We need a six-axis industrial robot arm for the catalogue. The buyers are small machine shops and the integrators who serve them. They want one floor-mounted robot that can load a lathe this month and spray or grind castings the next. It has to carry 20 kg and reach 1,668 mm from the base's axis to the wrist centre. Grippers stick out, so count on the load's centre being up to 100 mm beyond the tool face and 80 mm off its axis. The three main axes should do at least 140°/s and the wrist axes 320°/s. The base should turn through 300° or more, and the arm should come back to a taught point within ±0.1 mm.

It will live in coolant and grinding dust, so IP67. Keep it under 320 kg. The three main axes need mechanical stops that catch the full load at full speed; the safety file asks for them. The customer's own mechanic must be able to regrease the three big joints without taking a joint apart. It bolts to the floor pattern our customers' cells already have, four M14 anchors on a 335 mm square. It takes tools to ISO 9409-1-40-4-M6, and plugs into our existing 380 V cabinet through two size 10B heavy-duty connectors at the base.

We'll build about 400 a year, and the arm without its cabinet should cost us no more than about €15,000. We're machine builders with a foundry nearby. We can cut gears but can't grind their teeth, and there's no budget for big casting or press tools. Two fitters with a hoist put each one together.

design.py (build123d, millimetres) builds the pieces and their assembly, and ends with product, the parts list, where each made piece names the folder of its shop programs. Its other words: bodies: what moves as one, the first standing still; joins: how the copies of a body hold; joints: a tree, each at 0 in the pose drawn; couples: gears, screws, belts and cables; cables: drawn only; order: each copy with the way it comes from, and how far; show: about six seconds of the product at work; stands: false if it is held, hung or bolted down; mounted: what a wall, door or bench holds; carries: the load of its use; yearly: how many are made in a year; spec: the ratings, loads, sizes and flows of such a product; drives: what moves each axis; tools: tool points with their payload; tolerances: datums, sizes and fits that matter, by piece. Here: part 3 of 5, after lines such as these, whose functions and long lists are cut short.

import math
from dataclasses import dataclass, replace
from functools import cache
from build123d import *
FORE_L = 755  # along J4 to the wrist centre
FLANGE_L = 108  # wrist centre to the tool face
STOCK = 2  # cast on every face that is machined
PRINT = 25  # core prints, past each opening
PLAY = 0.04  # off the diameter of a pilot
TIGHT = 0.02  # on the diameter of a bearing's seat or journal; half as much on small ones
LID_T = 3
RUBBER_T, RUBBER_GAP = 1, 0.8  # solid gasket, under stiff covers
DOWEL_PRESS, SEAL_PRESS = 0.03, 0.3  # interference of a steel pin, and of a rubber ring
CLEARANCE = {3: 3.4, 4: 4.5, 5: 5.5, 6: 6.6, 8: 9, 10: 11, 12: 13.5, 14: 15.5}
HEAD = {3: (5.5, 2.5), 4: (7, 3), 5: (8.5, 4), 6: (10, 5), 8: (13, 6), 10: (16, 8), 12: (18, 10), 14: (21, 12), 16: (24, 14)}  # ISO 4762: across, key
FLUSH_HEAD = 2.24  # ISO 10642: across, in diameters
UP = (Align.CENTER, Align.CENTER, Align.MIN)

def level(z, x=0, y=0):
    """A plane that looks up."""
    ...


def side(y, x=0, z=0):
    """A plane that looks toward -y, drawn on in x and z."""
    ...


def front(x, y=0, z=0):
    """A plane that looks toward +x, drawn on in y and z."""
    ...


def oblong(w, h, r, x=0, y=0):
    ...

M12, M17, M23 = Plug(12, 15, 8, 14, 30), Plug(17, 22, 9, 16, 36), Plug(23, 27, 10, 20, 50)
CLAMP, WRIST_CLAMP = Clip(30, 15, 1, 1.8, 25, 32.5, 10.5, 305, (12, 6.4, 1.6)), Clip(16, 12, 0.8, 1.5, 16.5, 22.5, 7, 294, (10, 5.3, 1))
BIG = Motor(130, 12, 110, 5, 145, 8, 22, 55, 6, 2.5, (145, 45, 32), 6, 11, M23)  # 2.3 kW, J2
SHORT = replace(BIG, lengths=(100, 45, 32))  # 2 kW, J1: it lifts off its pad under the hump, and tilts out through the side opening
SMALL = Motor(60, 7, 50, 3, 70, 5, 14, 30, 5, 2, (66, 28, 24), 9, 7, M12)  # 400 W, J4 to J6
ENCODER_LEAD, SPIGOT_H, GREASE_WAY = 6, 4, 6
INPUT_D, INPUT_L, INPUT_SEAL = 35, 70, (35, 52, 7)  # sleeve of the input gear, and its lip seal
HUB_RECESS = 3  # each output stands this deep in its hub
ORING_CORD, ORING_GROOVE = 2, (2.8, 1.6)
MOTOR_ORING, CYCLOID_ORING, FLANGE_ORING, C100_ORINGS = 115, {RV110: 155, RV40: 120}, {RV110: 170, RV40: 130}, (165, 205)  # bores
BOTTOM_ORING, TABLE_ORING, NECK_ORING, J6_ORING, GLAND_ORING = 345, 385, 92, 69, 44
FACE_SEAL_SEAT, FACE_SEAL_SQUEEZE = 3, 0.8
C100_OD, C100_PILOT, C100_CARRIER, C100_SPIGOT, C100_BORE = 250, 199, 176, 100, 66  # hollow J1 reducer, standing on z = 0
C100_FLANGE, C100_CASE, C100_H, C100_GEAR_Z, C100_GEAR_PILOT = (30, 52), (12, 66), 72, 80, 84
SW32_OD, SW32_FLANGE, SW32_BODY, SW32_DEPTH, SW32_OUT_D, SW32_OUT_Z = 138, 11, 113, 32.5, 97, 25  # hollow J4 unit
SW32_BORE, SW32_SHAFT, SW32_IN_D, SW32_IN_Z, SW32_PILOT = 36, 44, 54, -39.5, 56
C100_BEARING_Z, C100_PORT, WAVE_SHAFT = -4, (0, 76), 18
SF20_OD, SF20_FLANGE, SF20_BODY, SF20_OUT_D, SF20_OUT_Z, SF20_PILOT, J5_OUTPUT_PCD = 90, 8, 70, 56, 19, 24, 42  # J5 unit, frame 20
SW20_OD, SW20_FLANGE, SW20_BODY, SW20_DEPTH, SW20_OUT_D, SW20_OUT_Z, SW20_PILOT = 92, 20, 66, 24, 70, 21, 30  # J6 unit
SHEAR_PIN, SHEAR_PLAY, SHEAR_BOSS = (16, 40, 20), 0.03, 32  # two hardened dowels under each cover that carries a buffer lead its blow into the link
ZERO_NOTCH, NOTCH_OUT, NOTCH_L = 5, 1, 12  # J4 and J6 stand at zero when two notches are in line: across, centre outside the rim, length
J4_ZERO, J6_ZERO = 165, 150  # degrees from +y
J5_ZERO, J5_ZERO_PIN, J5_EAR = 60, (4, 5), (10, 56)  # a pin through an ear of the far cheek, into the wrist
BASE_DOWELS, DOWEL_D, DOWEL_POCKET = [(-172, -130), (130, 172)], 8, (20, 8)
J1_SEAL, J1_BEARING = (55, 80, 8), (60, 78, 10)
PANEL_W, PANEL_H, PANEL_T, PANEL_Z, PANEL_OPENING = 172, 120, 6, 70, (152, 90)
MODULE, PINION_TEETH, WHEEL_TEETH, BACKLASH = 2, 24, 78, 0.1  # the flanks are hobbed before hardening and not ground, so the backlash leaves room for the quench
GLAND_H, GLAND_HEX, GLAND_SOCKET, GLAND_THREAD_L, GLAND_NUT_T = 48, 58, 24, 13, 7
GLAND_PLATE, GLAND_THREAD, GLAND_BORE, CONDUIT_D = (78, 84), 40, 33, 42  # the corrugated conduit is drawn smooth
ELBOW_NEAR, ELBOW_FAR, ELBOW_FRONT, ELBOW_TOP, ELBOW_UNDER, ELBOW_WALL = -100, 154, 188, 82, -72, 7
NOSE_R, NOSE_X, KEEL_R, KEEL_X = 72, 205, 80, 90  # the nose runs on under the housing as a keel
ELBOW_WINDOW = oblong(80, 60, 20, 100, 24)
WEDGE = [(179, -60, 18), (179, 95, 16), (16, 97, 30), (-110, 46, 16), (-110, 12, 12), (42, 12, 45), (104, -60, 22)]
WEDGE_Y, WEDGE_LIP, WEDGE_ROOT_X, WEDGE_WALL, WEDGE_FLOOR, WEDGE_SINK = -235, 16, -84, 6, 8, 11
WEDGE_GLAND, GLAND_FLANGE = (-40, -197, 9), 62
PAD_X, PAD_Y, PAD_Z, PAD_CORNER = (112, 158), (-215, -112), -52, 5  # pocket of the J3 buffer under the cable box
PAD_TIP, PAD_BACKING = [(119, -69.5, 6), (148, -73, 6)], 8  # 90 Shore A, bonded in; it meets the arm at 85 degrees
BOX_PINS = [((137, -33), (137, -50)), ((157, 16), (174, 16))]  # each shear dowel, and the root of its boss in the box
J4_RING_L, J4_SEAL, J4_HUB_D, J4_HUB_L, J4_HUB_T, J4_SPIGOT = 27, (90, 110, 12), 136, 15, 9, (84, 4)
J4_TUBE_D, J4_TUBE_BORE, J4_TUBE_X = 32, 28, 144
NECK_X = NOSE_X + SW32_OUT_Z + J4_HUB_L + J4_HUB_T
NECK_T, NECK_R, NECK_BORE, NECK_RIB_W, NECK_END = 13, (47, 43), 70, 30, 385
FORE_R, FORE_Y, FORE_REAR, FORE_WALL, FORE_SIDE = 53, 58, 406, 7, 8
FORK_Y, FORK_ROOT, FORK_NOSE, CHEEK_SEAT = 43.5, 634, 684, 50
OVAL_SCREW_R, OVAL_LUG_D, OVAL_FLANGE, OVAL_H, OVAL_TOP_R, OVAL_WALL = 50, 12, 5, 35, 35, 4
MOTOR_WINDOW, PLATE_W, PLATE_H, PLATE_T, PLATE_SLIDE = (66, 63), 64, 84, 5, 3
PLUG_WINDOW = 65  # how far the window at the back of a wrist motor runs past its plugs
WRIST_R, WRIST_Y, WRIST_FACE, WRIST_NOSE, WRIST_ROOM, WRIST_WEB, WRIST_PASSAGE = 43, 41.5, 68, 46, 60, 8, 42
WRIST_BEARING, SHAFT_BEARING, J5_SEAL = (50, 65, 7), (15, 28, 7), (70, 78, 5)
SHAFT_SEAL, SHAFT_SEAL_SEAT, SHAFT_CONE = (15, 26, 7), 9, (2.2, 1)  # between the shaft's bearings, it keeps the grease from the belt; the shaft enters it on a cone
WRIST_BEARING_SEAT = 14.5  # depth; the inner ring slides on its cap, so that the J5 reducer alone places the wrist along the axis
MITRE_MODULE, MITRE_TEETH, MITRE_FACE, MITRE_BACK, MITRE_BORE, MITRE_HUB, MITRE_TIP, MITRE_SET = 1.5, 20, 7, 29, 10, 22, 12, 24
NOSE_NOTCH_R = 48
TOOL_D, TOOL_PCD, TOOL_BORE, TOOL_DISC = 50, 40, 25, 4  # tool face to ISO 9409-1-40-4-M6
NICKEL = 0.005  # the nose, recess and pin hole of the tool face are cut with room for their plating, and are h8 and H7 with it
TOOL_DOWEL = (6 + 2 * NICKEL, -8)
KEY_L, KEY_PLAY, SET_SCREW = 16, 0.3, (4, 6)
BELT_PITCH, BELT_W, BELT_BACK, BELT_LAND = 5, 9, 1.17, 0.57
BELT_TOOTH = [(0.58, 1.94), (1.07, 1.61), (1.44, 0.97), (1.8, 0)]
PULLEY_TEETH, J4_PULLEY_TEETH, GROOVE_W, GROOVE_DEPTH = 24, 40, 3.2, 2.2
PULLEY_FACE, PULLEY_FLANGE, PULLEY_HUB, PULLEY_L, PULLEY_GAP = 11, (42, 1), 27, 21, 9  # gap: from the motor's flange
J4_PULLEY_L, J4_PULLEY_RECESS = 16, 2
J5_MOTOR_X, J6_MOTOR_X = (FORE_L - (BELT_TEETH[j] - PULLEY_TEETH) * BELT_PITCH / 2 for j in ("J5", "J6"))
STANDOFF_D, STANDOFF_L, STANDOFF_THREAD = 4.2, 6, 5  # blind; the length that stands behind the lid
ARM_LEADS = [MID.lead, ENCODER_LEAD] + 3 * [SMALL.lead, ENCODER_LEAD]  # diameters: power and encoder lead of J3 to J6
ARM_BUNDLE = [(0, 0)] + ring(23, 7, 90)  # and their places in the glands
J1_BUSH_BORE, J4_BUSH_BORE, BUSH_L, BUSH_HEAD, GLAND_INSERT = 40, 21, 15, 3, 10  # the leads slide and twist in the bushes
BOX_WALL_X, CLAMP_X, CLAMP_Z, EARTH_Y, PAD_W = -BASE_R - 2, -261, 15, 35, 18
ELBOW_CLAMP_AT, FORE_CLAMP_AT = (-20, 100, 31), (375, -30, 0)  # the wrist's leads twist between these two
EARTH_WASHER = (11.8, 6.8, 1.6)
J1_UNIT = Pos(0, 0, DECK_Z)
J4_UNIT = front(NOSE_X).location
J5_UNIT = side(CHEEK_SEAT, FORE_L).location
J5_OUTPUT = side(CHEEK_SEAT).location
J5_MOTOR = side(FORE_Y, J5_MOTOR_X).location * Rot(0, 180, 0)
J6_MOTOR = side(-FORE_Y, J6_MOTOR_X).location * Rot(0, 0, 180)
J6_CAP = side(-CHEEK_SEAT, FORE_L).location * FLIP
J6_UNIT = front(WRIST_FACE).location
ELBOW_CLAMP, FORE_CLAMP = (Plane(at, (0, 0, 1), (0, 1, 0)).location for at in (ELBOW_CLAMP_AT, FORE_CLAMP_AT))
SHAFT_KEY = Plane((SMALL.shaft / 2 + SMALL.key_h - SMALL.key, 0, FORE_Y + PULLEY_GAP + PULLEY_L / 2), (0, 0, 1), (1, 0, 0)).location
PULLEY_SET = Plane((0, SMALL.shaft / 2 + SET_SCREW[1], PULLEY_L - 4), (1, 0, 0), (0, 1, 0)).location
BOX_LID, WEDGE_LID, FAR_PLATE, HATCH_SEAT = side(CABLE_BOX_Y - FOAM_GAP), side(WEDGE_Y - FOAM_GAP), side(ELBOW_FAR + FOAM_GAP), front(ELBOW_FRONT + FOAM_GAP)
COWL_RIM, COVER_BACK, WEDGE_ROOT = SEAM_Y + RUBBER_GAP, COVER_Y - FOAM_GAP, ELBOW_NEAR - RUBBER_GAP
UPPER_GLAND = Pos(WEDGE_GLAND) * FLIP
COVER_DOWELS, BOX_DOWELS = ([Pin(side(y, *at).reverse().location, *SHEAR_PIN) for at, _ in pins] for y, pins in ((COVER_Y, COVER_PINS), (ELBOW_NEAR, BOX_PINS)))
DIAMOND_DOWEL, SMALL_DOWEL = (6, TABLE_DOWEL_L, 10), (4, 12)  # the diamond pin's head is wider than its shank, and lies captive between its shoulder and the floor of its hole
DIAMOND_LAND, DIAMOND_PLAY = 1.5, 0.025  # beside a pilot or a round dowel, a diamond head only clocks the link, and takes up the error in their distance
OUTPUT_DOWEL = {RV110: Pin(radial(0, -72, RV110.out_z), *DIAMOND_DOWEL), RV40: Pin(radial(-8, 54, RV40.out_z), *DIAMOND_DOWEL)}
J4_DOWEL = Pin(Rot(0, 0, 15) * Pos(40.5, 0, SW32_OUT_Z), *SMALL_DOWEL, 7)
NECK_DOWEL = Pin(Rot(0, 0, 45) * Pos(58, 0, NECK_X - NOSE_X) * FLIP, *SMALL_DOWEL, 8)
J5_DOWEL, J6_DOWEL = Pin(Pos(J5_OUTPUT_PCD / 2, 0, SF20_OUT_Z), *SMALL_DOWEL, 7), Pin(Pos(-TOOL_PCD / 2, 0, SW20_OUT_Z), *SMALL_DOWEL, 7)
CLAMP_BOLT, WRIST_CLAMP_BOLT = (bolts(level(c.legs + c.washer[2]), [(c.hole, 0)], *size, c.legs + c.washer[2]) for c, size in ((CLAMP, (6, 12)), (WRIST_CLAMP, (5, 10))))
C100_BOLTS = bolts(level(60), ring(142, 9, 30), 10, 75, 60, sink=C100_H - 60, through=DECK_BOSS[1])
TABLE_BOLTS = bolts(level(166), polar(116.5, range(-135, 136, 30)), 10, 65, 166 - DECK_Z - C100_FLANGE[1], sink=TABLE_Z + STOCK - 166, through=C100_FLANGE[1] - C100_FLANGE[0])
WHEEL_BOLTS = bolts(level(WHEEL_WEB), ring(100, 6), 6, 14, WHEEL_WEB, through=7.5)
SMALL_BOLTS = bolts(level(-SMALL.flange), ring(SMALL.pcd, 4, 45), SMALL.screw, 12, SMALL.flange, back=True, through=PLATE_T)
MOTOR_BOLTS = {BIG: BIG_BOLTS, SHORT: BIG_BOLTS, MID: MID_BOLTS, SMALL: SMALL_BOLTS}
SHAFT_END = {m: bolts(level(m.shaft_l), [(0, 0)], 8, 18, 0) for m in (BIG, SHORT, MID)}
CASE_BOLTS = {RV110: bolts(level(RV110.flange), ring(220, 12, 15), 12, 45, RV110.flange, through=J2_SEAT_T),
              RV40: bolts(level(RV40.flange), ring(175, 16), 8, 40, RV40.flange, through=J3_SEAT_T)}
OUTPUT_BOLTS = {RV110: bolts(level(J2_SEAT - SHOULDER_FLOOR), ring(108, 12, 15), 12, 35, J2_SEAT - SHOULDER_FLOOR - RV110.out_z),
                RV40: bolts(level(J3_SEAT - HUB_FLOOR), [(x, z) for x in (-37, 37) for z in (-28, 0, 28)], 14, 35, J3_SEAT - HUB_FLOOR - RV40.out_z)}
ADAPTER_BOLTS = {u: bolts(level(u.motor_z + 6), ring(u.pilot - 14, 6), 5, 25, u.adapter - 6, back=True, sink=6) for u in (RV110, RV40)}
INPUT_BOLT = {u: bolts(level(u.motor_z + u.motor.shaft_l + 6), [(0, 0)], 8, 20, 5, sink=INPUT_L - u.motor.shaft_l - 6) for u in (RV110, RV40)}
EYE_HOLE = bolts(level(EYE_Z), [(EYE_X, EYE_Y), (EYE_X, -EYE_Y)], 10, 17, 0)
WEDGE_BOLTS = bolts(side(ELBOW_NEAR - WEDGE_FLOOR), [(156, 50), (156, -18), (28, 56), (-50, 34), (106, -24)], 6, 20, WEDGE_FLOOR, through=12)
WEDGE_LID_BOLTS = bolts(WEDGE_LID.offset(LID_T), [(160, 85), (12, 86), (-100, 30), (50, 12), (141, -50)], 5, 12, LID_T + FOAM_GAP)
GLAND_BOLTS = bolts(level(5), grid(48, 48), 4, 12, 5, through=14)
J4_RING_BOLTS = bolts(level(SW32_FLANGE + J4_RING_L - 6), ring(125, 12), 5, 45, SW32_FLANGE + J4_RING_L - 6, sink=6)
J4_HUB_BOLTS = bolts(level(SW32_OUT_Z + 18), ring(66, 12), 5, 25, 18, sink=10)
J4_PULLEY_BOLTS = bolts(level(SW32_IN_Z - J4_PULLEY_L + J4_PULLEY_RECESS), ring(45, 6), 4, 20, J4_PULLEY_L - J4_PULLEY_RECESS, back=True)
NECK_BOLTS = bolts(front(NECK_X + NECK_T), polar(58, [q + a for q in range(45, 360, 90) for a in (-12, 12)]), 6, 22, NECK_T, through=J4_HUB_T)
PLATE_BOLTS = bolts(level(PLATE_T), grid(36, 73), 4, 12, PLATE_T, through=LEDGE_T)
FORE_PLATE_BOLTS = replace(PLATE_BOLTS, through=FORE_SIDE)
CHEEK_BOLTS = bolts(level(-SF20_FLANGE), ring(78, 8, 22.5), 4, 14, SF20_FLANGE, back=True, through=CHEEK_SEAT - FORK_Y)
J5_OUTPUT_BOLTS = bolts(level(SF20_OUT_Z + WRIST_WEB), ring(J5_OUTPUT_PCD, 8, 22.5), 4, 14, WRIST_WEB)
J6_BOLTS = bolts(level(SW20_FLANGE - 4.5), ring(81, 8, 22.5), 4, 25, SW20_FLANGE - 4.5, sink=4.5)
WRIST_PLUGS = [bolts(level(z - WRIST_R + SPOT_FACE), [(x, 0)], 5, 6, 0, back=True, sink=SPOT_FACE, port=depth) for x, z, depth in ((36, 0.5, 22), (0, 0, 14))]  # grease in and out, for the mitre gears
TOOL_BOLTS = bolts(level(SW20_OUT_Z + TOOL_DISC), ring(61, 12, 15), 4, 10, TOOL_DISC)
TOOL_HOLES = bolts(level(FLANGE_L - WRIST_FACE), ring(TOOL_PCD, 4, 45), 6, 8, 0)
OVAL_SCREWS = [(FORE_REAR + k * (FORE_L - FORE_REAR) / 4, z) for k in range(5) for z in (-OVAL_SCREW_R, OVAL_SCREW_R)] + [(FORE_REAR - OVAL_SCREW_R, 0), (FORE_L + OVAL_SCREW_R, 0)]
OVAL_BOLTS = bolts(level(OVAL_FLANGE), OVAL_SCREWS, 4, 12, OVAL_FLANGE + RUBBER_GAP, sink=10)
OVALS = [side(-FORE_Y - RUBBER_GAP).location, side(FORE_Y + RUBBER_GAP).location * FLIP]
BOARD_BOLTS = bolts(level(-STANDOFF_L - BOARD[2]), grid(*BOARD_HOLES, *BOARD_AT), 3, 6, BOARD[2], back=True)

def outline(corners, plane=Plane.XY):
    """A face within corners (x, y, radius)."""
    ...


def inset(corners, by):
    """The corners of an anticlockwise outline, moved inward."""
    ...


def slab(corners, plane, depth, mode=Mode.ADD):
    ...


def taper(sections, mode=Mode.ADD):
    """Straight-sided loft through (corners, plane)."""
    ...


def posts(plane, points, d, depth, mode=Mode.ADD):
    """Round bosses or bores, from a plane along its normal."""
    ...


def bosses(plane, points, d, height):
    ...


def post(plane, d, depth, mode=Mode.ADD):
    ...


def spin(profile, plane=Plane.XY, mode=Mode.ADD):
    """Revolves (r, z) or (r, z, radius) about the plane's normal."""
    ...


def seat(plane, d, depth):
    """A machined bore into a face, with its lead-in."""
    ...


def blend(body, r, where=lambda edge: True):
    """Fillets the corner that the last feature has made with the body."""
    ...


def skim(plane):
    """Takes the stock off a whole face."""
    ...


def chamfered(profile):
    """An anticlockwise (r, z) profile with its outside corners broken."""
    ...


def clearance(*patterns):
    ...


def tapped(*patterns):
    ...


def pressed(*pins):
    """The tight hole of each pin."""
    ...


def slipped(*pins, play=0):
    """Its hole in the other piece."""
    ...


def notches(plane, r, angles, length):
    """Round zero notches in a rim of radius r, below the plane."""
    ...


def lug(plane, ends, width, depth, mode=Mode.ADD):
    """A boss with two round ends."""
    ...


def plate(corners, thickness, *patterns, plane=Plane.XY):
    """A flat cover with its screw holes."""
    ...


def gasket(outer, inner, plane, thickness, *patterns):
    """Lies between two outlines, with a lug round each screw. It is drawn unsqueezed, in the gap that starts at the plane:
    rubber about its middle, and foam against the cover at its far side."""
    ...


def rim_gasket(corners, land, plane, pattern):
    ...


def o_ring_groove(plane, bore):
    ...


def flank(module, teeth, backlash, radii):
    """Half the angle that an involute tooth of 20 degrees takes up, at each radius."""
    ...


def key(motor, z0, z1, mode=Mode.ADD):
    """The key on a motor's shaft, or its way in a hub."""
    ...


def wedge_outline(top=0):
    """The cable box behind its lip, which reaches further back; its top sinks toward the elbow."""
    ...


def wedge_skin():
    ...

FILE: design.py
@cache
def wedge_room():
    floor = ELBOW_NEAR - WEDGE_FLOOR
    with BuildPart() as room:
        taper([(inset(wedge_outline(-2), WEDGE_WALL), side(WEDGE_Y - PRINT)), (inset(wedge_outline(WEDGE_SINK), WEDGE_WALL + 4), side(floor))])
        posts(side(WEDGE_Y + 22), [(p.position.X, p.position.Z) for p in WEDGE_LID_BOLTS.places], 16, 60, Mode.SUBTRACT)
        slab(oblong(PAD_X[1] - PAD_X[0] + 24, 4 * PAD_BACKING, 4, sum(PAD_X) / 2 + 6, PAD_Z - PAD_BACKING), side(floor), floor - PAD_Y[0] + 6, Mode.SUBTRACT)
        for ends in BOX_PINS:
            lug(side(floor), ends, SHEAR_BOSS, SHEAR_PIN[1] - SHEAR_PIN[2], Mode.SUBTRACT)
        slab(ELBOW_WINDOW, side(floor - 2), -WEDGE_FLOOR - PRINT)
    return room.part


def pad_plan():
    return oblong(PAD_X[1] - PAD_X[0], PAD_Y[1] - PAD_Y[0], PAD_CORNER, sum(PAD_X) / 2, sum(PAD_Y) / 2)


def make_elbow_box():
    with BuildPart() as box:
        add(wedge_skin())
        add(wedge_room(), mode=Mode.SUBTRACT)
        skim(side(WEDGE_Y))
        skim(side(WEDGE_ROOT).reverse())
        with Locations(UPPER_GLAND):
            Box(GLAND_FLANGE + 8, 90, 3 * STOCK, align=UP, mode=Mode.SUBTRACT)
        post(Plane(UPPER_GLAND), GLAND_BORE + 3, -14, Mode.SUBTRACT)
        slab(pad_plan(), level(PAD_Z), -2 * PAD_BACKING, Mode.SUBTRACT)
        slipped(*BOX_DOWELS, play=SHEAR_PLAY)
        clearance(WEDGE_BOLTS)
        tapped(WEDGE_LID_BOLTS, GLAND_BOLTS.at(UPPER_GLAND))
    return box.part


def make_elbow_buffer():
    """J3's forward stop. It gives 9 mm to the forearm at full speed, of the 12 that it stands off the box."""
    rim = PAD_Z - PAD_BACKING + 3
    with BuildPart() as buffer:
        taper([(inset(pad_plan(), by), level(z)) for z, by in ((PAD_Z, 0.1), (PAD_TIP[1][1] - 1, 1))])
        slab([(PAD_X[0], PAD_Z, 0), (PAD_X[0], rim, 0), *PAD_TIP, (PAD_X[1], rim, 0), (PAD_X[1], PAD_Z, 0)], side(0), -WEDGE_Y, Mode.INTERSECT)
    return buffer.part


def make_elbow_box_gasket():
    with BuildPart() as sheet:
        add(gasket(outline(inset(wedge_outline(WEDGE_SINK), 4)), outline(ELBOW_WINDOW), side(ELBOW_NEAR), RUBBER_T, WEDGE_BOLTS))
        posts(side(ELBOW_NEAR + RUBBER_T), [at for at, _ in BOX_PINS], SHEAR_PIN[0] + 1, 3 * RUBBER_T, Mode.SUBTRACT)
    return sheet.part


def make_elbow_box_lid():
    return plate(WEDGE, LID_T, WEDGE_LID_BOLTS, plane=WEDGE_LID)


def make_elbow_lid_gasket():
    return rim_gasket(WEDGE, WEDGE_WALL + 1, side(WEDGE_Y), WEDGE_LID_BOLTS)


# ================================================================ J4, each piece in the frame of the J4 unit
def j4_ring_profile():
    low, top = SW32_FLANGE, SW32_FLANGE + J4_RING_L
    body, seal, lip = SW32_BODY / 2 + PLAY, J4_SEAL[1] / 2, J4_SEAL[1] / 2 - 3
    return chamfered([(body, low), (SW32_OD / 2, low), (SW32_OD / 2, top), (seal, top), (seal, top - J4_SEAL[2]), (lip, top - J4_SEAL[2]), (lip, SW32_OUT_Z - 1), (body, SW32_OUT_Z - 1)])


def make_j4_seal_ring():
    with BuildPart() as seal_ring:
        spin(j4_ring_profile())
        notches(level(SW32_FLANGE + J4_RING_L), SW32_OD / 2, [J4_ZERO], NOTCH_L)
        clearance(J4_RING_BOLTS)
    return seal_ring.part


def j4_hub_profile():
    low, face = SW32_OUT_Z, NECK_X - NOSE_X
    top, bore = face + J4_SPIGOT[1], J4_TUBE_D / 2
    return chamfered([(SW32_PILOT / 2, low), (J4_SEAL[0] / 2, low), (J4_SEAL[0] / 2, low + J4_HUB_L), (J4_HUB_D / 2, low + J4_HUB_L), (J4_HUB_D / 2, face),
                      (J4_SPIGOT[0] / 2 - PLAY, face), (J4_SPIGOT[0] / 2 - PLAY, top), (bore, top), (bore, low + 3), (SW32_PILOT / 2, low + 3)])


def make_j4_hub():
    with BuildPart() as hub:
        spin(j4_hub_profile())
        o_ring_groove(level(NECK_X - NOSE_X), NECK_ORING)
        notches(level(NECK_X - NOSE_X), J4_HUB_D / 2, [J4_ZERO], J4_HUB_T)
        pressed(J4_DOWEL, NECK_DOWEL)
        clearance(J4_HUB_BOLTS)
        tapped(NECK_BOLTS.at(J4_UNIT.inverse()))
    return hub.part


def j4_tube_profile():
    r, bore, low, top = J4_TUBE_D / 2, J4_TUBE_BORE / 2, J4_TUBE_X - NOSE_X, NECK_X - NOSE_X + J4_SPIGOT[1]
    free, tight, start = r - 0.2, r + 0.035, SW32_OUT_Z + 3  # pressed into the hub
    return chamfered([(bore, low), (free, low), (free, start - 2), (tight, start), (tight, top), (r + 1.5, top), (r + 1.5, top + 3), (bore, top + 3)])


def make_j4_cable_tube():
    with BuildPart() as tube:
        spin(j4_tube_profile())
    return tube.part


def pitch_radius(teeth):
    return teeth * BELT_PITCH / (2 * math.pi)


def belt_grooves(teeth, plane, depth, start=0):
    r = pitch_radius(teeth) - BELT_LAND
    with BuildSketch(plane) as grooves:
        with PolarLocations(r - GROOVE_DEPTH + 3, teeth, start_angle=start):
            SlotOverall(6, GROOVE_W)
    extrude(grooves.sketch, depth, mode=Mode.SUBTRACT)


def j4_pulley_profile():
    r, top = pitch_radius(J4_PULLEY_TEETH) - BELT_LAND, SW32_IN_Z + J4_PULLEY_RECESS
    return chamfered([(SW32_BORE / 2, top - J4_PULLEY_L), (r, top - J4_PULLEY_L), (r, top), (SW32_IN_D / 2, top), (SW32_IN_D / 2, SW32_IN_Z), (SW32_BORE / 2, SW32_IN_Z)])


def make_j4_pulley():
    with BuildPart() as pulley:
        spin(j4_pulley_profile())
        belt_grooves(J4_PULLEY_TEETH, level(SW32_IN_Z + J4_PULLEY_RECESS - J4_PULLEY_L), J4_PULLEY_L)
        clearance(J4_PULLEY_BOLTS)
    return pulley.part


def make_motor_plate():
    """Carries a wrist motor, and slides along x to tension its belt."""
    with BuildPart() as motor_plate:
        slab(oblong(PLATE_W, PLATE_H, 9), Plane.XY, PLATE_T)
        Hole(SMALL.pilot / 2 + 0.15)
        with BuildSketch():
            with Locations([(p.position.X, p.position.Y) for p in PLATE_BOLTS.places]):
                SlotCenterToCenter(2 * PLATE_SLIDE, CLEARANCE[PLATE_BOLTS.d])
        extrude(amount=PLATE_T, mode=Mode.SUBTRACT)
        tapped(SMALL_BOLTS)
    return motor_plate.part


# ================================================================ forearm
def oval(r, plane, lugs=()):
    with BuildSketch() as sketch:
        SlotCenterPoint(((FORE_REAR + FORE_L) / 2, 0), (FORE_L, 0), 2 * r)
        for at in lugs:
            with Locations(at):
                Circle(OVAL_LUG_D / 2)
    return plane * sketch.face()


def oval_body(profile):
    """Runs a half section (r, z, radius) round the oval."""
    with BuildPart() as body:
        slab([c for c in profile if c[0]] + [(-r, z, f) for r, z, f in profile[::-1] if r], front(FORE_REAR), FORE_L - FORE_REAR)
        for x, turn in ((FORE_REAR, 0), (FORE_L, 180)):
            revolve(outline(profile, Plane(Pos(x) * Rot(0, 0, turn) * front(0).location)), Axis((x, 0, 0), (0, 0, 1)), 180)
    return body.part


def fork_gap(wall=0):
    """Side outline of the room between the cheeks."""
    reach = FORE_R + 2
    return [(FORK_ROOT - wall, -reach, 0), (FORE_L + 80, -reach, 0), (FORE_L + 80, reach, 0), (FORK_ROOT - wall, reach, 0), (FORK_NOSE - wall + 6, 0, 16)]


def clamp_seat():
    """Ends of the pad for the wrist harness's clamp, which is reached through the far side."""
    x, _, z = FORE_CLAMP_AT
    return [(x, z + 1), (x, z + WRIST_CLAMP.hole)]


@cache
def forearm_skin():
    wide = FORE_Y + STOCK
    with BuildPart() as skin:
        extrude(oval(FORE_R, side(0)), FORK_Y, both=True)
        slab(fork_gap(), side(FORK_Y), 2 * FORK_Y, Mode.SUBTRACT)
        for y in (wide, -FORK_Y):
            extrude(oval(FORE_R, side(y), OVAL_SCREWS), wide - FORK_Y, dir=(0, -1, 0))
        slab(oblong(2 * J5_EAR[0], J5_EAR[0], J5_EAR[0] / 2 - 0.1, FORE_L + J5_ZERO - J5_EAR[0] / 2), side(J5_EAR[1]), J5_EAR[1] - FORK_Y)
        spin([(0, NECK_X - STOCK), (J4_HUB_D / 2, NECK_X - STOCK), (J4_HUB_D / 2, NECK_X + NECK_T, 2), (NECK_R[0], NECK_X + NECK_T, 3), (NECK_R[1], NECK_END), (0, NECK_END)], front(0))
        blend(skin, 6)
        for turn, end in ((0, FORE_Y - 3), (90, FORE_R - 6)):
            taper([(oblong(2 * r, NECK_RIB_W, 7), Plane(front(x).location * Rot(0, 0, turn))) for x, r in ((NECK_X + NECK_T - 2, J4_HUB_D / 2 - 2.5), (NECK_END, end))])
    return skin.part


@cache
def forearm_room():
    inner = FORE_Y - FORE_SIDE
    with BuildPart() as room:
        extrude(oval(FORE_R - FORE_WALL, side(0)), inner, both=True)
        slab(oblong(400, 200, 0, FORK_ROOT + 194), side(FORE_Y), 2 * FORE_Y, Mode.SUBTRACT)
        fillet(room.edges().filter_by(Plane.XZ), 4)
        slab(inset([(FORK_ROOT - 20, -FORE_R, 0), (FORK_ROOT, -FORE_R, 0), (FORK_NOSE + 4, 0, 16), (FORK_ROOT, FORE_R, 0), (FORK_ROOT - 20, FORE_R, 0)], FORE_WALL + 1), side(FORK_Y - 4), 2 * FORK_Y - 8)
        post(front(NECK_X - PRINT), NECK_BORE, FORE_REAR - NECK_X + PRINT)
        for x, back in ((J5_MOTOR_X, 1), (J6_MOTOR_X, -1)):
            slab(oblong(*MOTOR_WINDOW, 6, x), side(0), -back * (FORE_Y + PRINT))
            slab(oblong(PLUG_WINDOW + MOTOR_WINDOW[0] / 2, MOTOR_WINDOW[1], 6, x + MOTOR_WINDOW[0] / 4 - PLUG_WINDOW / 2), side(0), back * (FORE_Y + PRINT))
        (x, low), (_, high) = clamp_seat()
        slab(oblong(2 * PAD_W + 4, high - low + PAD_W + 2, PAD_W / 2 + 1, x + PAD_W / 2 + 1, (low + high) / 2), side(0), -FORE_Y - PRINT)
        lug(side(FORE_CLAMP_AT[1] + STOCK), clamp_seat(), PAD_W - 2, FORE_Y + FORE_CLAMP_AT[1], Mode.SUBTRACT)
        post(side(FORE_Y + PRINT, FORE_L), SF20_BODY - 2 * STOCK, 2 * (FORE_Y + PRINT))
    return room.part


def make_forearm():
    with BuildPart() as forearm:
        add(forearm_skin())
        add(forearm_room(), mode=Mode.SUBTRACT)
        skim(front(NECK_X).reverse())
        seat(front(NECK_X).reverse(), J4_SPIGOT[0], J4_SPIGOT[1] + 1)
        for face in (side(-FORE_Y, FORE_L), side(FORE_Y, FORE_L).reverse()):
            extrude(oval(FORE_R + 5, side(face.origin.Y)), 10, dir=face.z_dir, mode=Mode.SUBTRACT)
            seat(face, SF20_OD + 1, FORE_Y - CHEEK_SEAT)
            seat(face.offset(CHEEK_SEAT - FORE_Y), SF20_BODY, CHEEK_SEAT - FORK_Y + 1)
        post(side(J5_EAR[1], FORE_L + J5_ZERO), J5_ZERO_PIN[0], J5_EAR[1] - FORK_Y, Mode.SUBTRACT)
        lug(side(FORE_CLAMP_AT[1]), clamp_seat(), PAD_W, -STOCK, Mode.SUBTRACT)
        slipped(NECK_DOWEL.at(J4_UNIT))
        tapped(WRIST_CLAMP_BOLT.at(FORE_CLAMP))
        clearance(NECK_BOLTS)
        tapped(*[OVAL_BOLTS.at(o) for o in OVALS], FORE_PLATE_BOLTS.at(J5_MOTOR), FORE_PLATE_BOLTS.at(J6_MOTOR), CHEEK_BOLTS.at(J5_UNIT), CHEEK_BOLTS.at(J6_CAP))
    return forearm.part

@cache
def oval_cover_skin():
    with BuildPart() as skin:
        add(oval_body([(0, OVAL_FLANGE, 0), (OVAL_SCREW_R - 1, OVAL_FLANGE, 0), (OVAL_TOP_R + 1.5, OVAL_H, 5), (0, OVAL_H, 0)]))
        add(oval_body([(0, -STOCK, 0), (FORE_R, -STOCK, 0), (FORE_R - 0.3, OVAL_FLANGE, 0), (0, OVAL_FLANGE, 0)]))
        bosses(level(-STOCK), OVAL_SCREWS, OVAL_LUG_D, OVAL_FLANGE + STOCK)
    return skin.part


@cache
def oval_cover_room():
    r = OVAL_SCREW_R - OVAL_WALL - 1.5
    return oval_body([(0, -PRINT, 0), (r + 1, -PRINT, 0), (r, OVAL_FLANGE, 0), (OVAL_TOP_R - 1, OVAL_H - OVAL_WALL, 3), (0, OVAL_H - OVAL_WALL, 0)])


def make_oval_cover():
    with BuildPart() as cover:
        add(oval_cover_skin())
        add(oval_cover_room(), mode=Mode.SUBTRACT)
        skim(Plane.YX)
        clearance(OVAL_BOLTS)
    return cover.part


def make_oval_gasket():
    return gasket(oval(FORE_R, Plane.XY, OVAL_SCREWS), oval(OVAL_SCREW_R - OVAL_WALL - 1.5, Plane.XY), level(-RUBBER_GAP), RUBBER_T, OVAL_BOLTS)


# ================================================================ wrist
@cache
def wrist_skin():
    wide = WRIST_Y + STOCK
    crowned = lambda h, r: [(wide, 1 - h, r), (wide, h - 1, r), (0, h, 0), (-wide, h - 1, r), (-wide, 1 - h, r), (0, -h, 0)]
    with BuildPart() as skin:
        spin([(0, -wide), (WRIST_R - 1, -wide), (WRIST_R, 0), (WRIST_R - 1, wide), (0, wide)], side(0))
        slab(crowned(WRIST_R - 0.5, 16), front(0), WRIST_FACE - 10)
        slab(crowned(WRIST_NOSE + 0.5, 20), front(WRIST_FACE - 12), 12 + STOCK)
    return skin.part


@cache
def wrist_room():
    web = CHEEK_SEAT - SF20_OUT_Z
    with BuildPart() as room:
        post(side(web - WRIST_WEB - STOCK), WRIST_ROOM - 2 * STOCK, web + WRIST_Y + PRINT - WRIST_WEB)
        post(side(WRIST_Y + PRINT), SF20_PILOT - 2 * STOCK, 60)
        post(side(web + STOCK), SF20_BODY - STOCK, web - WRIST_Y - PRINT)
        post(front(0), WRIST_PASSAGE, WRIST_FACE)
        post(front(WRIST_FACE - SW20_DEPTH - 2), SW20_BODY - 2 * STOCK, SW20_DEPTH + 2 + PRINT)
    return room.part


def make_wrist_body():
    near, far, web = side(-WRIST_Y), side(WRIST_Y).reverse(), CHEEK_SEAT - SF20_OUT_Z
    with BuildPart() as wrist:
        add(wrist_skin())
        add(wrist_room(), mode=Mode.SUBTRACT)
        for face in (near, far, Plane(J6_UNIT)):
            skim(face)
        for face, depth in ((near, WRIST_BEARING_SEAT - WRIST_BEARING[2]), (far, WRIST_Y - web)):
            seat(face, J5_SEAL[1], J5_SEAL[2])
            post(face, SF20_BODY + 2, -depth, Mode.SUBTRACT)
        seat(near.offset(WRIST_BEARING[2] - WRIST_BEARING_SEAT), WRIST_BEARING[1] - TIGHT / 2, WRIST_BEARING[2])
        post(near, WRIST_ROOM, WRIST_WEB - web - WRIST_Y, Mode.SUBTRACT)
        seat(side(web).reverse(), SF20_PILOT, WRIST_WEB)
        seat(Plane(J6_UNIT), SW20_BODY, SW20_DEPTH + 1)
        post(side(WRIST_Y, J5_ZERO), *J5_ZERO_PIN, Mode.SUBTRACT)
        notches(Plane(J6_UNIT), NOSE_NOTCH_R, [J6_ZERO, -J6_ZERO], NOTCH_L)
        pressed(J5_DOWEL.at(J5_OUTPUT))
        clearance(J5_OUTPUT_BOLTS.at(J5_OUTPUT), *WRIST_PLUGS)
        tapped(J6_BOLTS.at(J6_UNIT), *WRIST_PLUGS)
    return wrist.part


def bearing_cap_profile():
    """Its pilot runs on into the wrist's seal, its journal slides into the wrist's bearing, and the J6 drive shaft runs inside; its flange seats on z = 0."""
    journal, pilot, bore, width = (WRIST_BEARING[0] - TIGHT) / 2, (SF20_BODY - 2 * PLAY) / 2, (SHAFT_BEARING[1] - TIGHT / 2) / 2, SHAFT_BEARING[2]
    low, top, floor = -SF20_FLANGE, CHEEK_SEAT - WRIST_Y + WRIST_BEARING_SEAT, CHEEK_SEAT - MITRE_BACK - width
    shoulder, seal, back = top - WRIST_BEARING[2] - 1, SHAFT_SEAL[1] / 2, floor - SHAFT_SEAL_SEAT
    return chamfered([(bore, low), (SF20_OD / 2, low), (SF20_OD / 2, 0), (pilot, 0), (pilot, shoulder), (journal, shoulder), (journal, top),
                      (bore, top), (bore, floor), (seal, floor), (seal, back), (seal - 2, back), (seal - 2, low + width), (bore, low + width)])


def make_bearing_cap():
    with BuildPart() as cap:
        spin(bearing_cap_profile())
        clearance(CHEEK_BOLTS)
    return cap.part


def drive_shaft_profile():
    """Lies on the J5 axis; z is counted from the wrist centre toward the pulley."""
    gear, journal, stub, collar = MITRE_BORE / 2 - 0.005, SHAFT_BEARING[0] / 2, SMALL.shaft / 2 - 0.005, FORE_Y + PULLEY_GAP
    return chamfered([(0, MITRE_TIP), (gear, MITRE_TIP), (gear, MITRE_BACK), (journal - SHAFT_CONE[1], MITRE_BACK), (journal, MITRE_BACK + SHAFT_CONE[0]), (journal, FORE_Y),
                      (journal + 2, FORE_Y), (journal + 2, collar), (stub, collar), (stub, collar + PULLEY_L), (0, collar + PULLEY_L)])


def set_screw_flat():
    with Locations((MITRE_BORE / 2 + 0.5, 0, MITRE_SET)):
        Box(2, MITRE_BORE, 6, mode=Mode.SUBTRACT)


def make_j6_drive_shaft():
    with BuildPart() as shaft:
        spin(drive_shaft_profile())
        set_screw_flat()
        with BuildSketch(Plane(SHAFT_KEY)):
            SlotOverall(KEY_L, SMALL.key)
        extrude(amount=SMALL.key, mode=Mode.SUBTRACT)
    return shaft.part


def tool_flange_profile():
    low, top = SW20_OUT_Z, FLANGE_L - WRIST_FACE
    nose, recess = TOOL_D / 2 - NICKEL, TOOL_BORE / 2 + NICKEL
    return chamfered([(SW20_PILOT / 2, low), (SW20_OUT_D / 2, low), (SW20_OUT_D / 2, low + TOOL_DISC), (nose, low + TOOL_DISC), (nose, top), (recess, top), (recess, top - 6),
                      (TOOL_BORE / 2 - 3.5, top - 6), (TOOL_BORE / 2 - 3.5, low + 3), (SW20_PILOT / 2, low + 3)])


def make_tool_flange():
    with BuildPart() as flange:
        spin(tool_flange_profile())
        clearance(TOOL_BOLTS)
        tapped(TOOL_HOLES)
        post(level(FLANGE_L - WRIST_FACE, TOOL_PCD / 2), *TOOL_DOWEL, Mode.SUBTRACT)
        notches(level(FLANGE_L - WRIST_FACE), TOOL_D / 2, [J6_ZERO], NOTCH_L / 2)
        pressed(J6_DOWEL)
    return flange.part


# ================================================================ bought: fasteners, bearings and seals
def turned(profile):
    with BuildPart() as piece:
        spin(profile)
    return piece.part


def socket(plane, across, depth):
    with BuildSketch(plane) as hexagon:
        RegularPolygon(across / 2, 6, major_radius=False)
    extrude(hexagon.sketch, -depth, mode=Mode.SUBTRACT)


@cache
def make_cap_screw(d, length):
    (head, across), tip = HEAD[d], min(0.12 * d, 0.6)
    with BuildPart() as screw:
        spin([(0, -length), (d / 2 - tip, -length), (d / 2, tip - length), (d / 2, 0), (head / 2, 0), (head / 2, 0.9 * d), (head / 2 - 0.09 * d, d), (0, d)])
        socket(level(d), across, 0.55 * d)
    return screw.part


def make_flush_screw(d, length):
    head, tip = FLUSH_HEAD * d / 2, 0.1 * d
    with BuildPart() as screw:
        spin([(0, -length), (d / 2 - tip, -length), (d / 2, tip - length), (d / 2, d / 2 - head), (head, 0), (0, 0)])
        socket(Plane.XY, 0.625 * d, 0.4 * d)
    return screw.part


def make_set_screw():
    d, length = SET_SCREW
    with BuildPart() as screw:
        spin([(0, -length), (d / 2 - 0.45, -length), (d / 2, 0.45 - length), (d / 2, 0), (0, 0)])
        socket(Plane.XY, d / 2, 2.3)
    return screw.part


def make_ring(outer, bore, height):
    return turned([(bore / 2, 0), (outer / 2, 0), (outer / 2, height), (bore / 2, height)])


def make_dowel(d, length):
    r, end = d / 2, d / 10
    return turned([(0, 0), (r - end, 0), (r, end), (r, length - end), (r - end, length), (0, length)])


def make_diamond_dowel():
    """Its head stands on z = 0, and bears on two narrow lands at +y and -y."""
    d, length, shank = DIAMOND_DOWEL
    r, end, head = DOWEL_D / 2, d / 10, length - shank
    land = r - DIAMOND_PLAY / 2
    with BuildPart() as pin:
        spin([(0, 0), (land - end, 0), (land, 2 * end), (land, head), (d / 2, head), (d / 2, length - end), (d / 2 - end, length), (0, length)])
        with BuildSketch() as flanks:
            Rectangle(2 * d, 2 * d)
            Polygon((0.9 * r, 0), (DIAMOND_LAND / 2, r), (-DIAMOND_LAND / 2, r), (-0.9 * r, 0), (-DIAMOND_LAND / 2, -r), (DIAMOND_LAND / 2, -r), align=None, mode=Mode.SUBTRACT)
        extrude(flanks.sketch, head, mode=Mode.SUBTRACT)
    return pin.part


def make_spring_washer():
    """DIN 127 B, drawn pressed flat."""
    outer, _, high = EARTH_WASHER
    with BuildPart() as washer:
        add(make_ring(*EARTH_WASHER))
        with Locations(Location((outer / 2, 0, high / 2), (30, 0, 0))):
            Box(outer / 2, 0.4, 4 * high, mode=Mode.SUBTRACT)
    return washer.part


def make_parallel_key():
    with BuildPart() as parallel_key:
        with BuildSketch():
            SlotOverall(KEY_L, SMALL.key)
        extrude(amount=SMALL.key)
    return parallel_key.part


def make_eye_bolt():
    """DIN 580."""
    collar, outer, wire = 25, 45, 10
    with BuildPart() as eye:
        spin([(0, -EYE_HOLE.length), (4.1, -EYE_HOLE.length), (5, 0.9 - EYE_HOLE.length), (5, 0), (collar / 2, 0), (collar / 2, 3.6), (2.8, 8), (0, 8)])
        with Locations(side(0, 0, outer / 2 + 0.5)):
            Torus((outer - wire) / 2, wire / 2)
    return eye.part


def bearing_rings(bore, outside, width, floating=False):
    """Inner and outer ring of a sealed ball bearing. Where a ring floats, the balls that keep it are drawn as a collar in a groove"""
    land, crest = (bore / 2 + share * (outside - bore) / 2 for share in (0.32, 0.75))
    balls = lambda root, play: [(root, 0.3 * width - play), (crest + play, 0.3 * width - play), (crest + play, 0.7 * width + play), (root, 0.7 * width + play)] * floating
    return (turned([(bore / 2, 0, 0.3), (land, 0), *balls(land, 0), (land, width), (bore / 2, width, 0.3)]),
            turned([(land + 0.2, 0), (outside / 2, 0, 0.3), (outside / 2, width, 0.3), (land + 0.2, width), *balls(land + 0.2, 0.05)[::-1]]))


def make_lip_seal(shaft, bore, width):
    """The air side lies on z = 0."""
    r, room = shaft / 2, (bore - shaft) / 2
    case = [(0.93, 0), (1, 0.1), (1, 0.9), (0.93, 1), (0.76, 1), (0.72, 0.95), (0.72, 0.28)]
    lip = [(0.3, 0.28), (0.25, 0.42), (0.4, 0.62), (0.36, 0.88), (0.23, 0.95), (0, 0.72), (0.2, 0.28), (0.22, 0)]
    return turned([(r + a * room, b * width) for a, b in case] + [(r + a * width, b * width) for a, b in lip])


def make_face_seal(across, lip, gap):
    """Its steel-cored foot is pressed home on a shoulder below z = 0. The lip leans outward, is drawn free, and presses on a face across the gap."""
    r, root, tip = (across + SEAL_PRESS) / 2, lip / 2 - 8, gap + FACE_SEAL_SQUEEZE
    return turned([(root, -FACE_SEAL_SEAT), (r - 0.5, -FACE_SEAL_SEAT), (r, 0.5 - FACE_SEAL_SEAT), (r, 0), (root + 3.5, 0), (lip / 2, tip - 0.8), (lip / 2 - 0.8, tip), (root, 0.5)])


def make_sleeve(outer, bore, length, head):
    """A bush with its head, (across, thickness), at the top."""
    return turned([(bore / 2, 0), (outer / 2, 0), (outer / 2, length - head[1]), (head[0] / 2, length - head[1]), (head[0] / 2, length), (bore / 2, length)])


def make_cable_bush(tube, bore):
    """Split; its head lies on z = 0, on the end of a cable tube."""
    r, rim = (tube + 2 * SEAL_PRESS) / 2, tube / 2 + 1.5
    return turned([(bore / 2 + 1.5, -BUSH_L), (r - 1.3, -BUSH_L), (r, 3 - BUSH_L), (r, 0), (rim, 0), (rim, BUSH_HEAD), (bore / 2, BUSH_HEAD, 2), (bore / 2, 3 - BUSH_L)])


def make_standoff():
    """Its head is pressed flush into the lid, and isn't drawn"""
    r, bore, top = STANDOFF_D / 2, BOARD_BOLTS.d / 2, PANEL_T + STANDOFF_L
    return turned([(0, 0), (r, 0), (r, top), (bore, top), (bore, top - STANDOFF_THREAD), (0, top - STANDOFF_THREAD)])


def make_o_ring(bore):
    with BuildPart() as o_ring:
        Torus((bore + ORING_CORD) / 2, ORING_CORD / 2)
    return o_ring.part


def in_groove(plane):
    return plane.offset(ORING_CORD / 2 - ORING_GROOVE[1]).location


# ================================================================ bought: servo motors
def motor_section(motor):
    """A square with its corners cut away for the screws."""
    a = motor.square / 2
    b = (motor.pcd / 2 - HEAD[motor.screw][0] / 2 - 1.5) * math.sqrt(2) - a
    return [(*p, 3) for p in ((a, b), (b, a), (-b, a), (-a, b), (-a, -b), (-b, -a), (b, -a), (a, -b))]


def motor_sockets(motor):
    """The faces of the power socket and of the encoder's, which both look toward +x."""
    stator, brake, _ = motor.lengths
    face, encoder = motor.square / 2, -stator - brake - 10
    if motor is SMALL:
        return front(face, -11, encoder), front(face, 11, encoder)
    return front(face + M23.reach + 2, 0, 16 - stator), front(face, 0, encoder)


def rotor_profile(motor, play=0):
    journal, core, (stator, brake, _) = motor.shaft / 2 + 2 + play, motor.square / 4 + 10 * play, motor.lengths
    start, end, tail = 5 * play - motor.flange - 6, 10 - stator - 5 * play, -stator - brake - 8 - 5 * play
    return [(0, tail), (journal, tail), (journal, end), (core, end), (core, start), (journal, start), (journal, motor.shoulder), (0, motor.shoulder)]


@cache
def make_stator(motor):
    with BuildPart() as stator:
        slab(oblong(motor.square, motor.square, motor.square / 12), Plane.XY, -motor.flange)
        slab(motor_section(motor), level(-motor.flange), motor.flange - motor.lengths[0])
        post(Plane.XY, motor.pilot - PLAY, motor.pilot_h)
        if motor is not SMALL:
            post(motor_sockets(motor)[0], M23.thread, -M23.reach - 4)
        if motor in (BIG, SHORT):
            o_ring_groove(Plane.XY, MOTOR_ORING)
        spin(rotor_profile(motor, 0.04), mode=Mode.SUBTRACT)
        clearance(MOTOR_BOLTS[motor])
    return stator.part


@cache
def make_rotor(motor):
    with BuildPart() as rotor:
        spin(rotor_profile(motor))
        spin([(0, motor.shoulder), (motor.shaft / 2 - 0.005, motor.shoulder), (motor.shaft / 2 - 0.005, motor.shaft_l - 0.5), (motor.shaft / 2 - 0.5, motor.shaft_l), (0, motor.shaft_l)])
        key(motor, motor.shoulder + 3, motor.shaft_l - 2)
        if motor in SHAFT_END:
            tapped(SHAFT_END[motor])
    return rotor.part


@cache
def make_brake(motor):
    with BuildPart() as brake:
        slab(inset(motor_section(motor), 0.5), level(-motor.lengths[0]), -motor.lengths[1])
        spin(rotor_profile(motor, 0.04), mode=Mode.SUBTRACT)
    return brake.part


@cache
def make_encoder(motor):
    r, top = 0.36 * motor.square, -sum(motor.lengths[:2])
    with BuildPart() as encoder:
        spin([(0, top - motor.lengths[2]), (r, top - motor.lengths[2], 4), (r, top), (0, top)])
        for face in motor_sockets(motor)[motor is not SMALL:]:
            post(face, M12.thread, 0.6 * r - motor.square / 2)
        spin(rotor_profile(motor, 0.04), mode=Mode.SUBTRACT)
    return encoder.part


# ================================================================ bought: reducers
def carrier_profile(unit, play=0):
    """The output of a cycloidal unit, with the collar of its main bearings."""
    r, low = unit.out_d / 2 - PLAY / 2 + play, 8 - unit.pilot_l - play
    return [(0, low), (r, low), (r, -play), (r + 5, -play), (r + 5, 12 + play), (r, 12 + play), (r, unit.out_z), (0, unit.out_z)]


def make_cycloid_case(unit):
    pilot, bore, back = unit.pilot / 2 - PLAY / 2, unit.spigot / 2, -unit.pilot_l
    with BuildPart() as case:
        spin(chamfered([(bore, back), (pilot, back), (pilot, 0), (unit.od / 2, 0), (unit.od / 2, unit.flange), (pilot, unit.flange), (pilot, unit.nose), (bore, unit.nose)]))
        spin(carrier_profile(unit, 0.05), mode=Mode.SUBTRACT)
        o_ring_groove(level(back).reverse(), FLANGE_ORING[unit])
        clearance(CASE_BOLTS[unit])
        tapped(ADAPTER_BOLTS[unit])
    return case.part


def make_cycloid_output(unit):
    with BuildPart() as output:
        spin(carrier_profile(unit))
        post(level(unit.motor_z), INPUT_D + 1, INPUT_L + 1, Mode.SUBTRACT)
        post(level(unit.out_z, 0, unit.outlet), GREASE_WAY, unit.motor_z - unit.out_z, Mode.SUBTRACT)  # the open room round the cranks is drawn as one hole
        o_ring_groove(level(unit.out_z), CYCLOID_ORING[unit])
        post(Plane(OUTPUT_DOWEL[unit].place), DOWEL_D, DIAMOND_DOWEL[2] - DIAMOND_DOWEL[1] - 1, Mode.SUBTRACT)
        tapped(OUTPUT_BOLTS[unit])
    return output.part


def make_input_gear(unit):
    """Comes with its reducer; drawn on the motor's shaft."""
    motor = unit.motor
    with BuildPart() as gear:
        spin(chamfered([(motor.shaft / 2, motor.shoulder), (INPUT_D / 2, motor.shoulder), (INPUT_D / 2, INPUT_L), (0, INPUT_L), (0, motor.shaft_l + 1), (motor.shaft / 2, motor.shaft_l + 1)]))
        key(motor, motor.shoulder, motor.shaft_l, Mode.SUBTRACT)
        clearance(INPUT_BOLT[unit].at(Pos(0, 0, -unit.motor_z)))
    return gear.part


def c100_carrier_profile(play=0):
    r, spigot, bore, sleeve = C100_CARRIER / 2 + play, C100_SPIGOT / 2 - PLAY / 2, C100_BORE / 2, C100_BORE / 2 + 5.05
    low, high = C100_FLANGE[0] - play, C100_FLANGE[1] + play
    return [(bore, -HUB_RECESS), (spigot, -HUB_RECESS), (spigot, 0), (r, 0), (r, low), (r + 5, low), (r + 5, high), (r, high), (r, C100_H), (sleeve, C100_H), (sleeve, C100_FLANGE[0]), (bore, C100_FLANGE[0])]


def make_j1_carrier():
    with BuildPart() as carrier:
        spin(c100_carrier_profile())
        posts(Plane.XY, [C100_PORT], GREASE_WAY, C100_H, Mode.SUBTRACT)  # the open room round the cranks is drawn as one hole
        o_ring_groove(Plane.YX, C100_ORINGS[0])
        clearance(C100_BOLTS)
    return carrier.part


def make_j1_case():
    pilot, bore, (low, high) = C100_PILOT / 2 - PLAY / 2, C100_CARRIER / 2 - 5, C100_FLANGE
    with BuildPart() as case:
        spin(chamfered([(bore, C100_CASE[0]), (pilot, C100_CASE[0]), (pilot, low), (C100_OD / 2, low), (C100_OD / 2, high), (pilot, high), (pilot, C100_CASE[1]), (bore, C100_CASE[1])]))
        spin(c100_carrier_profile(0.05), mode=Mode.SUBTRACT)
        o_ring_groove(level(high), C100_ORINGS[1])
        tapped(TABLE_BOLTS.at(J1_UNIT.inverse()))
    return case.part


def make_j1_input():
    """The hollow pinion inside the J1 reducer; the centre gear sits on z = 0."""
    bore, sleeve, low, pilot = C100_BORE / 2, C100_BORE / 2 + 5, C100_FLANGE[0] + 0.1 - C100_GEAR_Z, C100_GEAR_PILOT / 2 - PLAY / 2
    flange, floor, fit = -WHEEL_BOLTS.through, C100_BEARING_Z, (J1_BEARING[1] - TIGHT) / 2
    with BuildPart() as pinion:
        spin([(bore, low), (sleeve, low), (sleeve, flange), (pilot + 14, flange), (pilot + 14, 0), (pilot, 0), (pilot, floor + J1_BEARING[2]), (fit, floor + J1_BEARING[2]), (fit, floor), (bore + 2, floor), (bore, floor - 2)])
        tapped(WHEEL_BOLTS)
    return pinion.part


def wave_output_profile(d, top, pilot, play=0):
    """The output of a strain wave unit, with the collar of its crossed roller bearing."""
    r, low = d / 2 + play, 3 - play
    return [(0, low), (r + 3, low), (r + 3, 7 + play), (r, 7 + play), (r, top), (pilot / 2 - PLAY / 2, top), (pilot / 2 - PLAY / 2, top + 2.5), (0, top + 2.5)]


def wave_output(d, top, pilot, pattern, dowel, bore, depth):
    with BuildPart() as output:
        spin(wave_output_profile(d, top, pilot))
        post(Plane.XY, bore, depth, Mode.SUBTRACT)
        slipped(dowel)
        tapped(pattern)
    return output.part


def make_j4_housing():
    body, bore = SW32_BODY / 2 - PLAY / 2, SW32_SHAFT / 2 + 0.05
    with BuildPart() as housing:
        spin(chamfered([(bore, -SW32_DEPTH), (body, -SW32_DEPTH), (body, 0), (SW32_OD / 2, 0), (SW32_OD / 2, SW32_FLANGE), (body, SW32_FLANGE), (body, SW32_OUT_Z - 1.5), (bore, SW32_OUT_Z - 1.5)]))
        spin(wave_output_profile(SW32_OUT_D, SW32_OUT_Z, SW32_PILOT, 0.05), mode=Mode.SUBTRACT)
        clearance(J4_RING_BOLTS)
    return housing.part


def make_j4_output():
    return wave_output(SW32_OUT_D, SW32_OUT_Z, SW32_PILOT, J4_HUB_BOLTS, J4_DOWEL, SW32_SHAFT + 0.1, 2 * SW32_OUT_Z)


def make_j4_input():
    bore, shaft, end, step = SW32_BORE / 2, SW32_SHAFT / 2, SW32_IN_D / 2 - PLAY / 2, -SW32_DEPTH - 0.1
    with BuildPart() as hollow_shaft:
        spin([(bore, SW32_IN_Z), (end, SW32_IN_Z), (end, step), (shaft, step), (shaft, SW32_OUT_Z), (bore, SW32_OUT_Z)])
        tapped(replace(J4_PULLEY_BOLTS, through=step - SW32_IN_Z))
    return hollow_shaft.part


def generator_profile(d, back, play=0):
    """An input shaft with its wave generator, as far as it lies in the unit."""
    r, cam = WAVE_SHAFT / 2 + play, d / 2 - 8 + play
    return [(0, back), (r, back), (r, -7 - play), (cam, -7 - play), (cam, play - 1), (r, play - 1), (r, 8), (0, 8)]


def make_j5_housing():
    body, back = SF20_BODY / 2 - PLAY / 2, -SF20_FLANGE - 6
    with BuildPart() as housing:
        spin(chamfered([(0, back), (body - 6, back), (body - 6, -SF20_FLANGE), (SF20_OD / 2, -SF20_FLANGE), (SF20_OD / 2, 0), (body, 0), (body, SF20_OUT_Z - 2), (0, SF20_OUT_Z - 2)]))
        spin(wave_output_profile(SF20_OUT_D, SF20_OUT_Z, SF20_PILOT, 0.05), mode=Mode.SUBTRACT)
        spin(generator_profile(SF20_BODY, back, 0.05), mode=Mode.SUBTRACT)
        clearance(CHEEK_BOLTS)
    return housing.part


def make_j5_output():
    return wave_output(SF20_OUT_D, SF20_OUT_Z, SF20_PILOT, J5_OUTPUT_BOLTS, J5_DOWEL, WAVE_SHAFT + 0.1, 8.5)


def make_j5_input():
    shoulder = CHEEK_SEAT - FORE_Y - PULLEY_GAP
    with BuildPart() as shaft:
        spin(generator_profile(SF20_BODY, shoulder))
        post(level(shoulder), SMALL.shaft - 0.01, -PULLEY_L)
        key(SMALL, shoulder - PULLEY_L + 2, shoulder - 3)
    return shaft.part


def make_j6_housing():
    body = SW20_BODY / 2 - PLAY / 2
    with BuildPart() as housing:
        spin(chamfered([(0, -SW20_DEPTH), (body, -SW20_DEPTH), (body, 0), (SW20_OD / 2, 0), (SW20_OD / 2, SW20_FLANGE), (0, SW20_FLANGE)]))
        spin(wave_output_profile(SW20_OUT_D, SW20_OUT_Z, SW20_PILOT, 0.05), mode=Mode.SUBTRACT)
        spin(generator_profile(SW20_BODY, -SW20_DEPTH, 0.05), mode=Mode.SUBTRACT)
        o_ring_groove(Plane.YX, J6_ORING)
        clearance(J6_BOLTS)
    return housing.part


def make_j6_output():
    return wave_output(SW20_OUT_D, SW20_OUT_Z, SW20_PILOT, TOOL_BOLTS, J6_DOWEL, WAVE_SHAFT + 0.1, 8.5)


def make_j6_input():
    """Lies on the J6 axis; z is counted from the wrist centre."""
    with BuildPart() as shaft:
        spin(generator_profile(SW20_BODY, MITRE_BACK - WRIST_FACE), level(WRIST_FACE))
        post(level(MITRE_TIP), MITRE_BORE - 0.01, MITRE_BACK - MITRE_TIP)
        set_screw_flat()
    return shaft.part


# ================================================================ bought: gears, pulleys and belts
def make_mitre_gear():
    """The apex of its cone lies at the origin."""
    pitch = MITRE_MODULE * MITRE_TEETH / 2
    cone = pitch * math.sqrt(2)
    toe = 1 - MITRE_FACE / cone
    radii = [cone + h * MITRE_MODULE for h in (-1.5, -0.8, 0, 0.5, 1)]
    flanks = [(r * math.cos(a), r * math.sin(a)) for r, a in zip(radii, flank(MITRE_MODULE, MITRE_TEETH * math.sqrt(2), BACKLASH, radii))]
    heel = [Vector(u / math.sqrt(2), v, 2 * pitch - u / math.sqrt(2)) for u, v in flanks + [(u, -v) for u, v in flanks[::-1]]]
    root = (cone - 1.25 * MITRE_MODULE) / math.sqrt(2)
    r, z = root, 2 * pitch - root
    tooth = Solid.make_loft([Wire.make_polygon([p * k for p in heel]) for k in (toe, 1)], ruled=True)
    bore, hub = MITRE_BORE / 2, MITRE_HUB / 2
    with BuildPart() as gear:
        spin([(bore, toe * z + 1), (toe * r - 1, toe * z + 1), (toe * r, toe * z), (r, z), (hub, z + r - hub), (hub, MITRE_BACK - 1), (bore + 4, MITRE_BACK - 1), (bore + 4, MITRE_BACK), (bore, MITRE_BACK)])
        with PolarLocations(0, MITRE_TEETH):
            add(tooth)
        post(front(0, 0, MITRE_SET), SET_SCREW[0], hub + 1, Mode.SUBTRACT)
    return gear.part


def make_pulley():
    (flange, t), r, bore = PULLEY_FLANGE, pitch_radius(PULLEY_TEETH) - BELT_LAND, SMALL.shaft / 2
    top = t + PULLEY_FACE
    with BuildPart() as pulley:
        spin([(bore, 0), (flange / 2, 0), (flange / 2, t), (r, t), (r, top), (flange / 2, top), (flange / 2, top + t), (PULLEY_HUB / 2, top + t), (PULLEY_HUB / 2, PULLEY_L), (bore, PULLEY_L)])
        belt_grooves(PULLEY_TEETH, level(t), PULLEY_FACE)
        key(SMALL, 0, PULLEY_L, Mode.SUBTRACT)
        post(Plane(PULLEY_SET).offset(-SET_SCREW[1] - 1), SET_SCREW[0], PULLEY_HUB / 2, Mode.SUBTRACT)
    return pulley.part


def make_belt(teeth, first, centres):
    """Lies round a pulley with so many teeth at the origin, and a small one on +x."""
    r1, r2 = pitch_radius(first), pitch_radius(PULLEY_TEETH)
    lean = math.asin((r1 - r2) / centres)
    wrap, run = r1 * (math.pi / 2 + lean), centres * math.cos(lean)

    def point(s, out):  # s along the upper half of the pitch line
        if s < wrap:
            return -(r1 + out) * math.cos(s / r1), (r1 + out) * math.sin(s / r1)
        if s < wrap + run:
            return (r1 + out) * math.sin(lean) + (s - wrap) * math.cos(lean), (r1 + out) * math.cos(lean) - (s - wrap) * math.sin(lean)
        turn = lean + (s - wrap - run) / r2
        return centres + (r2 + out) * math.sin(turn), (r2 + out) * math.cos(turn)

    tooth = [(-u, depth) for u, depth in BELT_TOOTH[::-1]] + BELT_TOOTH
    inside = [point(k * BELT_PITCH + u, -BELT_LAND - depth) for k in range(teeth // 2 + 1) for u, depth in tooth][len(BELT_TOOTH):-len(BELT_TOOTH)]
    a, b = point(wrap, BELT_BACK), point(wrap + run, BELT_BACK)
    with BuildPart() as belt:
        with BuildSketch():
            with BuildLine():
                ThreePointArc(a, (-r1 - BELT_BACK, 0), (a[0], -a[1]))
                ThreePointArc(b, (centres + r2 + BELT_BACK, 0), (b[0], -b[1]))
                Line(a, b)
                Line((a[0], -a[1]), (b[0], -b[1]))
            make_face()
            Polygon(*[(x, -y) for x, y in inside], *inside[::-1], align=None, mode=Mode.SUBTRACT)
        extrude(amount=BELT_W / 2, both=True)
    return belt.part


# ================================================================ bought: fittings and electrics
def hex_nut(across, low, high):
    """A hexagon with its corners turned off."""
    r = across / math.sqrt(3)
    with BuildPart() as nut:
        with BuildSketch(level(low)):
            RegularPolygon(across / 2, 6, major_radius=False)
        extrude(amount=high - low)
        spin([(0, low), (r - 2, low), (r + 1, low + 2), (r + 1, high - 3), (r - 4, high), (0, high)], mode=Mode.INTERSECT)
    return nut.part


def gland_passage(low, way):
    """The socket for the conduit, and the insert that clamps each lead; way: the leads run along z, or against it."""
    post(level(low), GLAND_BORE, GLAND_H - low, Mode.SUBTRACT)
    post(level(GLAND_H), CONDUIT_D + 0.5, -GLAND_SOCKET, Mode.SUBTRACT)
    post(level(GLAND_H - GLAND_SOCKET - 4), GLAND_BORE + 1, -GLAND_INSERT)
    for d, (x, y) in zip(ARM_LEADS, ARM_BUNDLE):
        post(level(0, x, way * y), d + 0.2, GLAND_H, Mode.SUBTRACT)
    o_ring_groove(Plane.YX, GLAND_ORING)
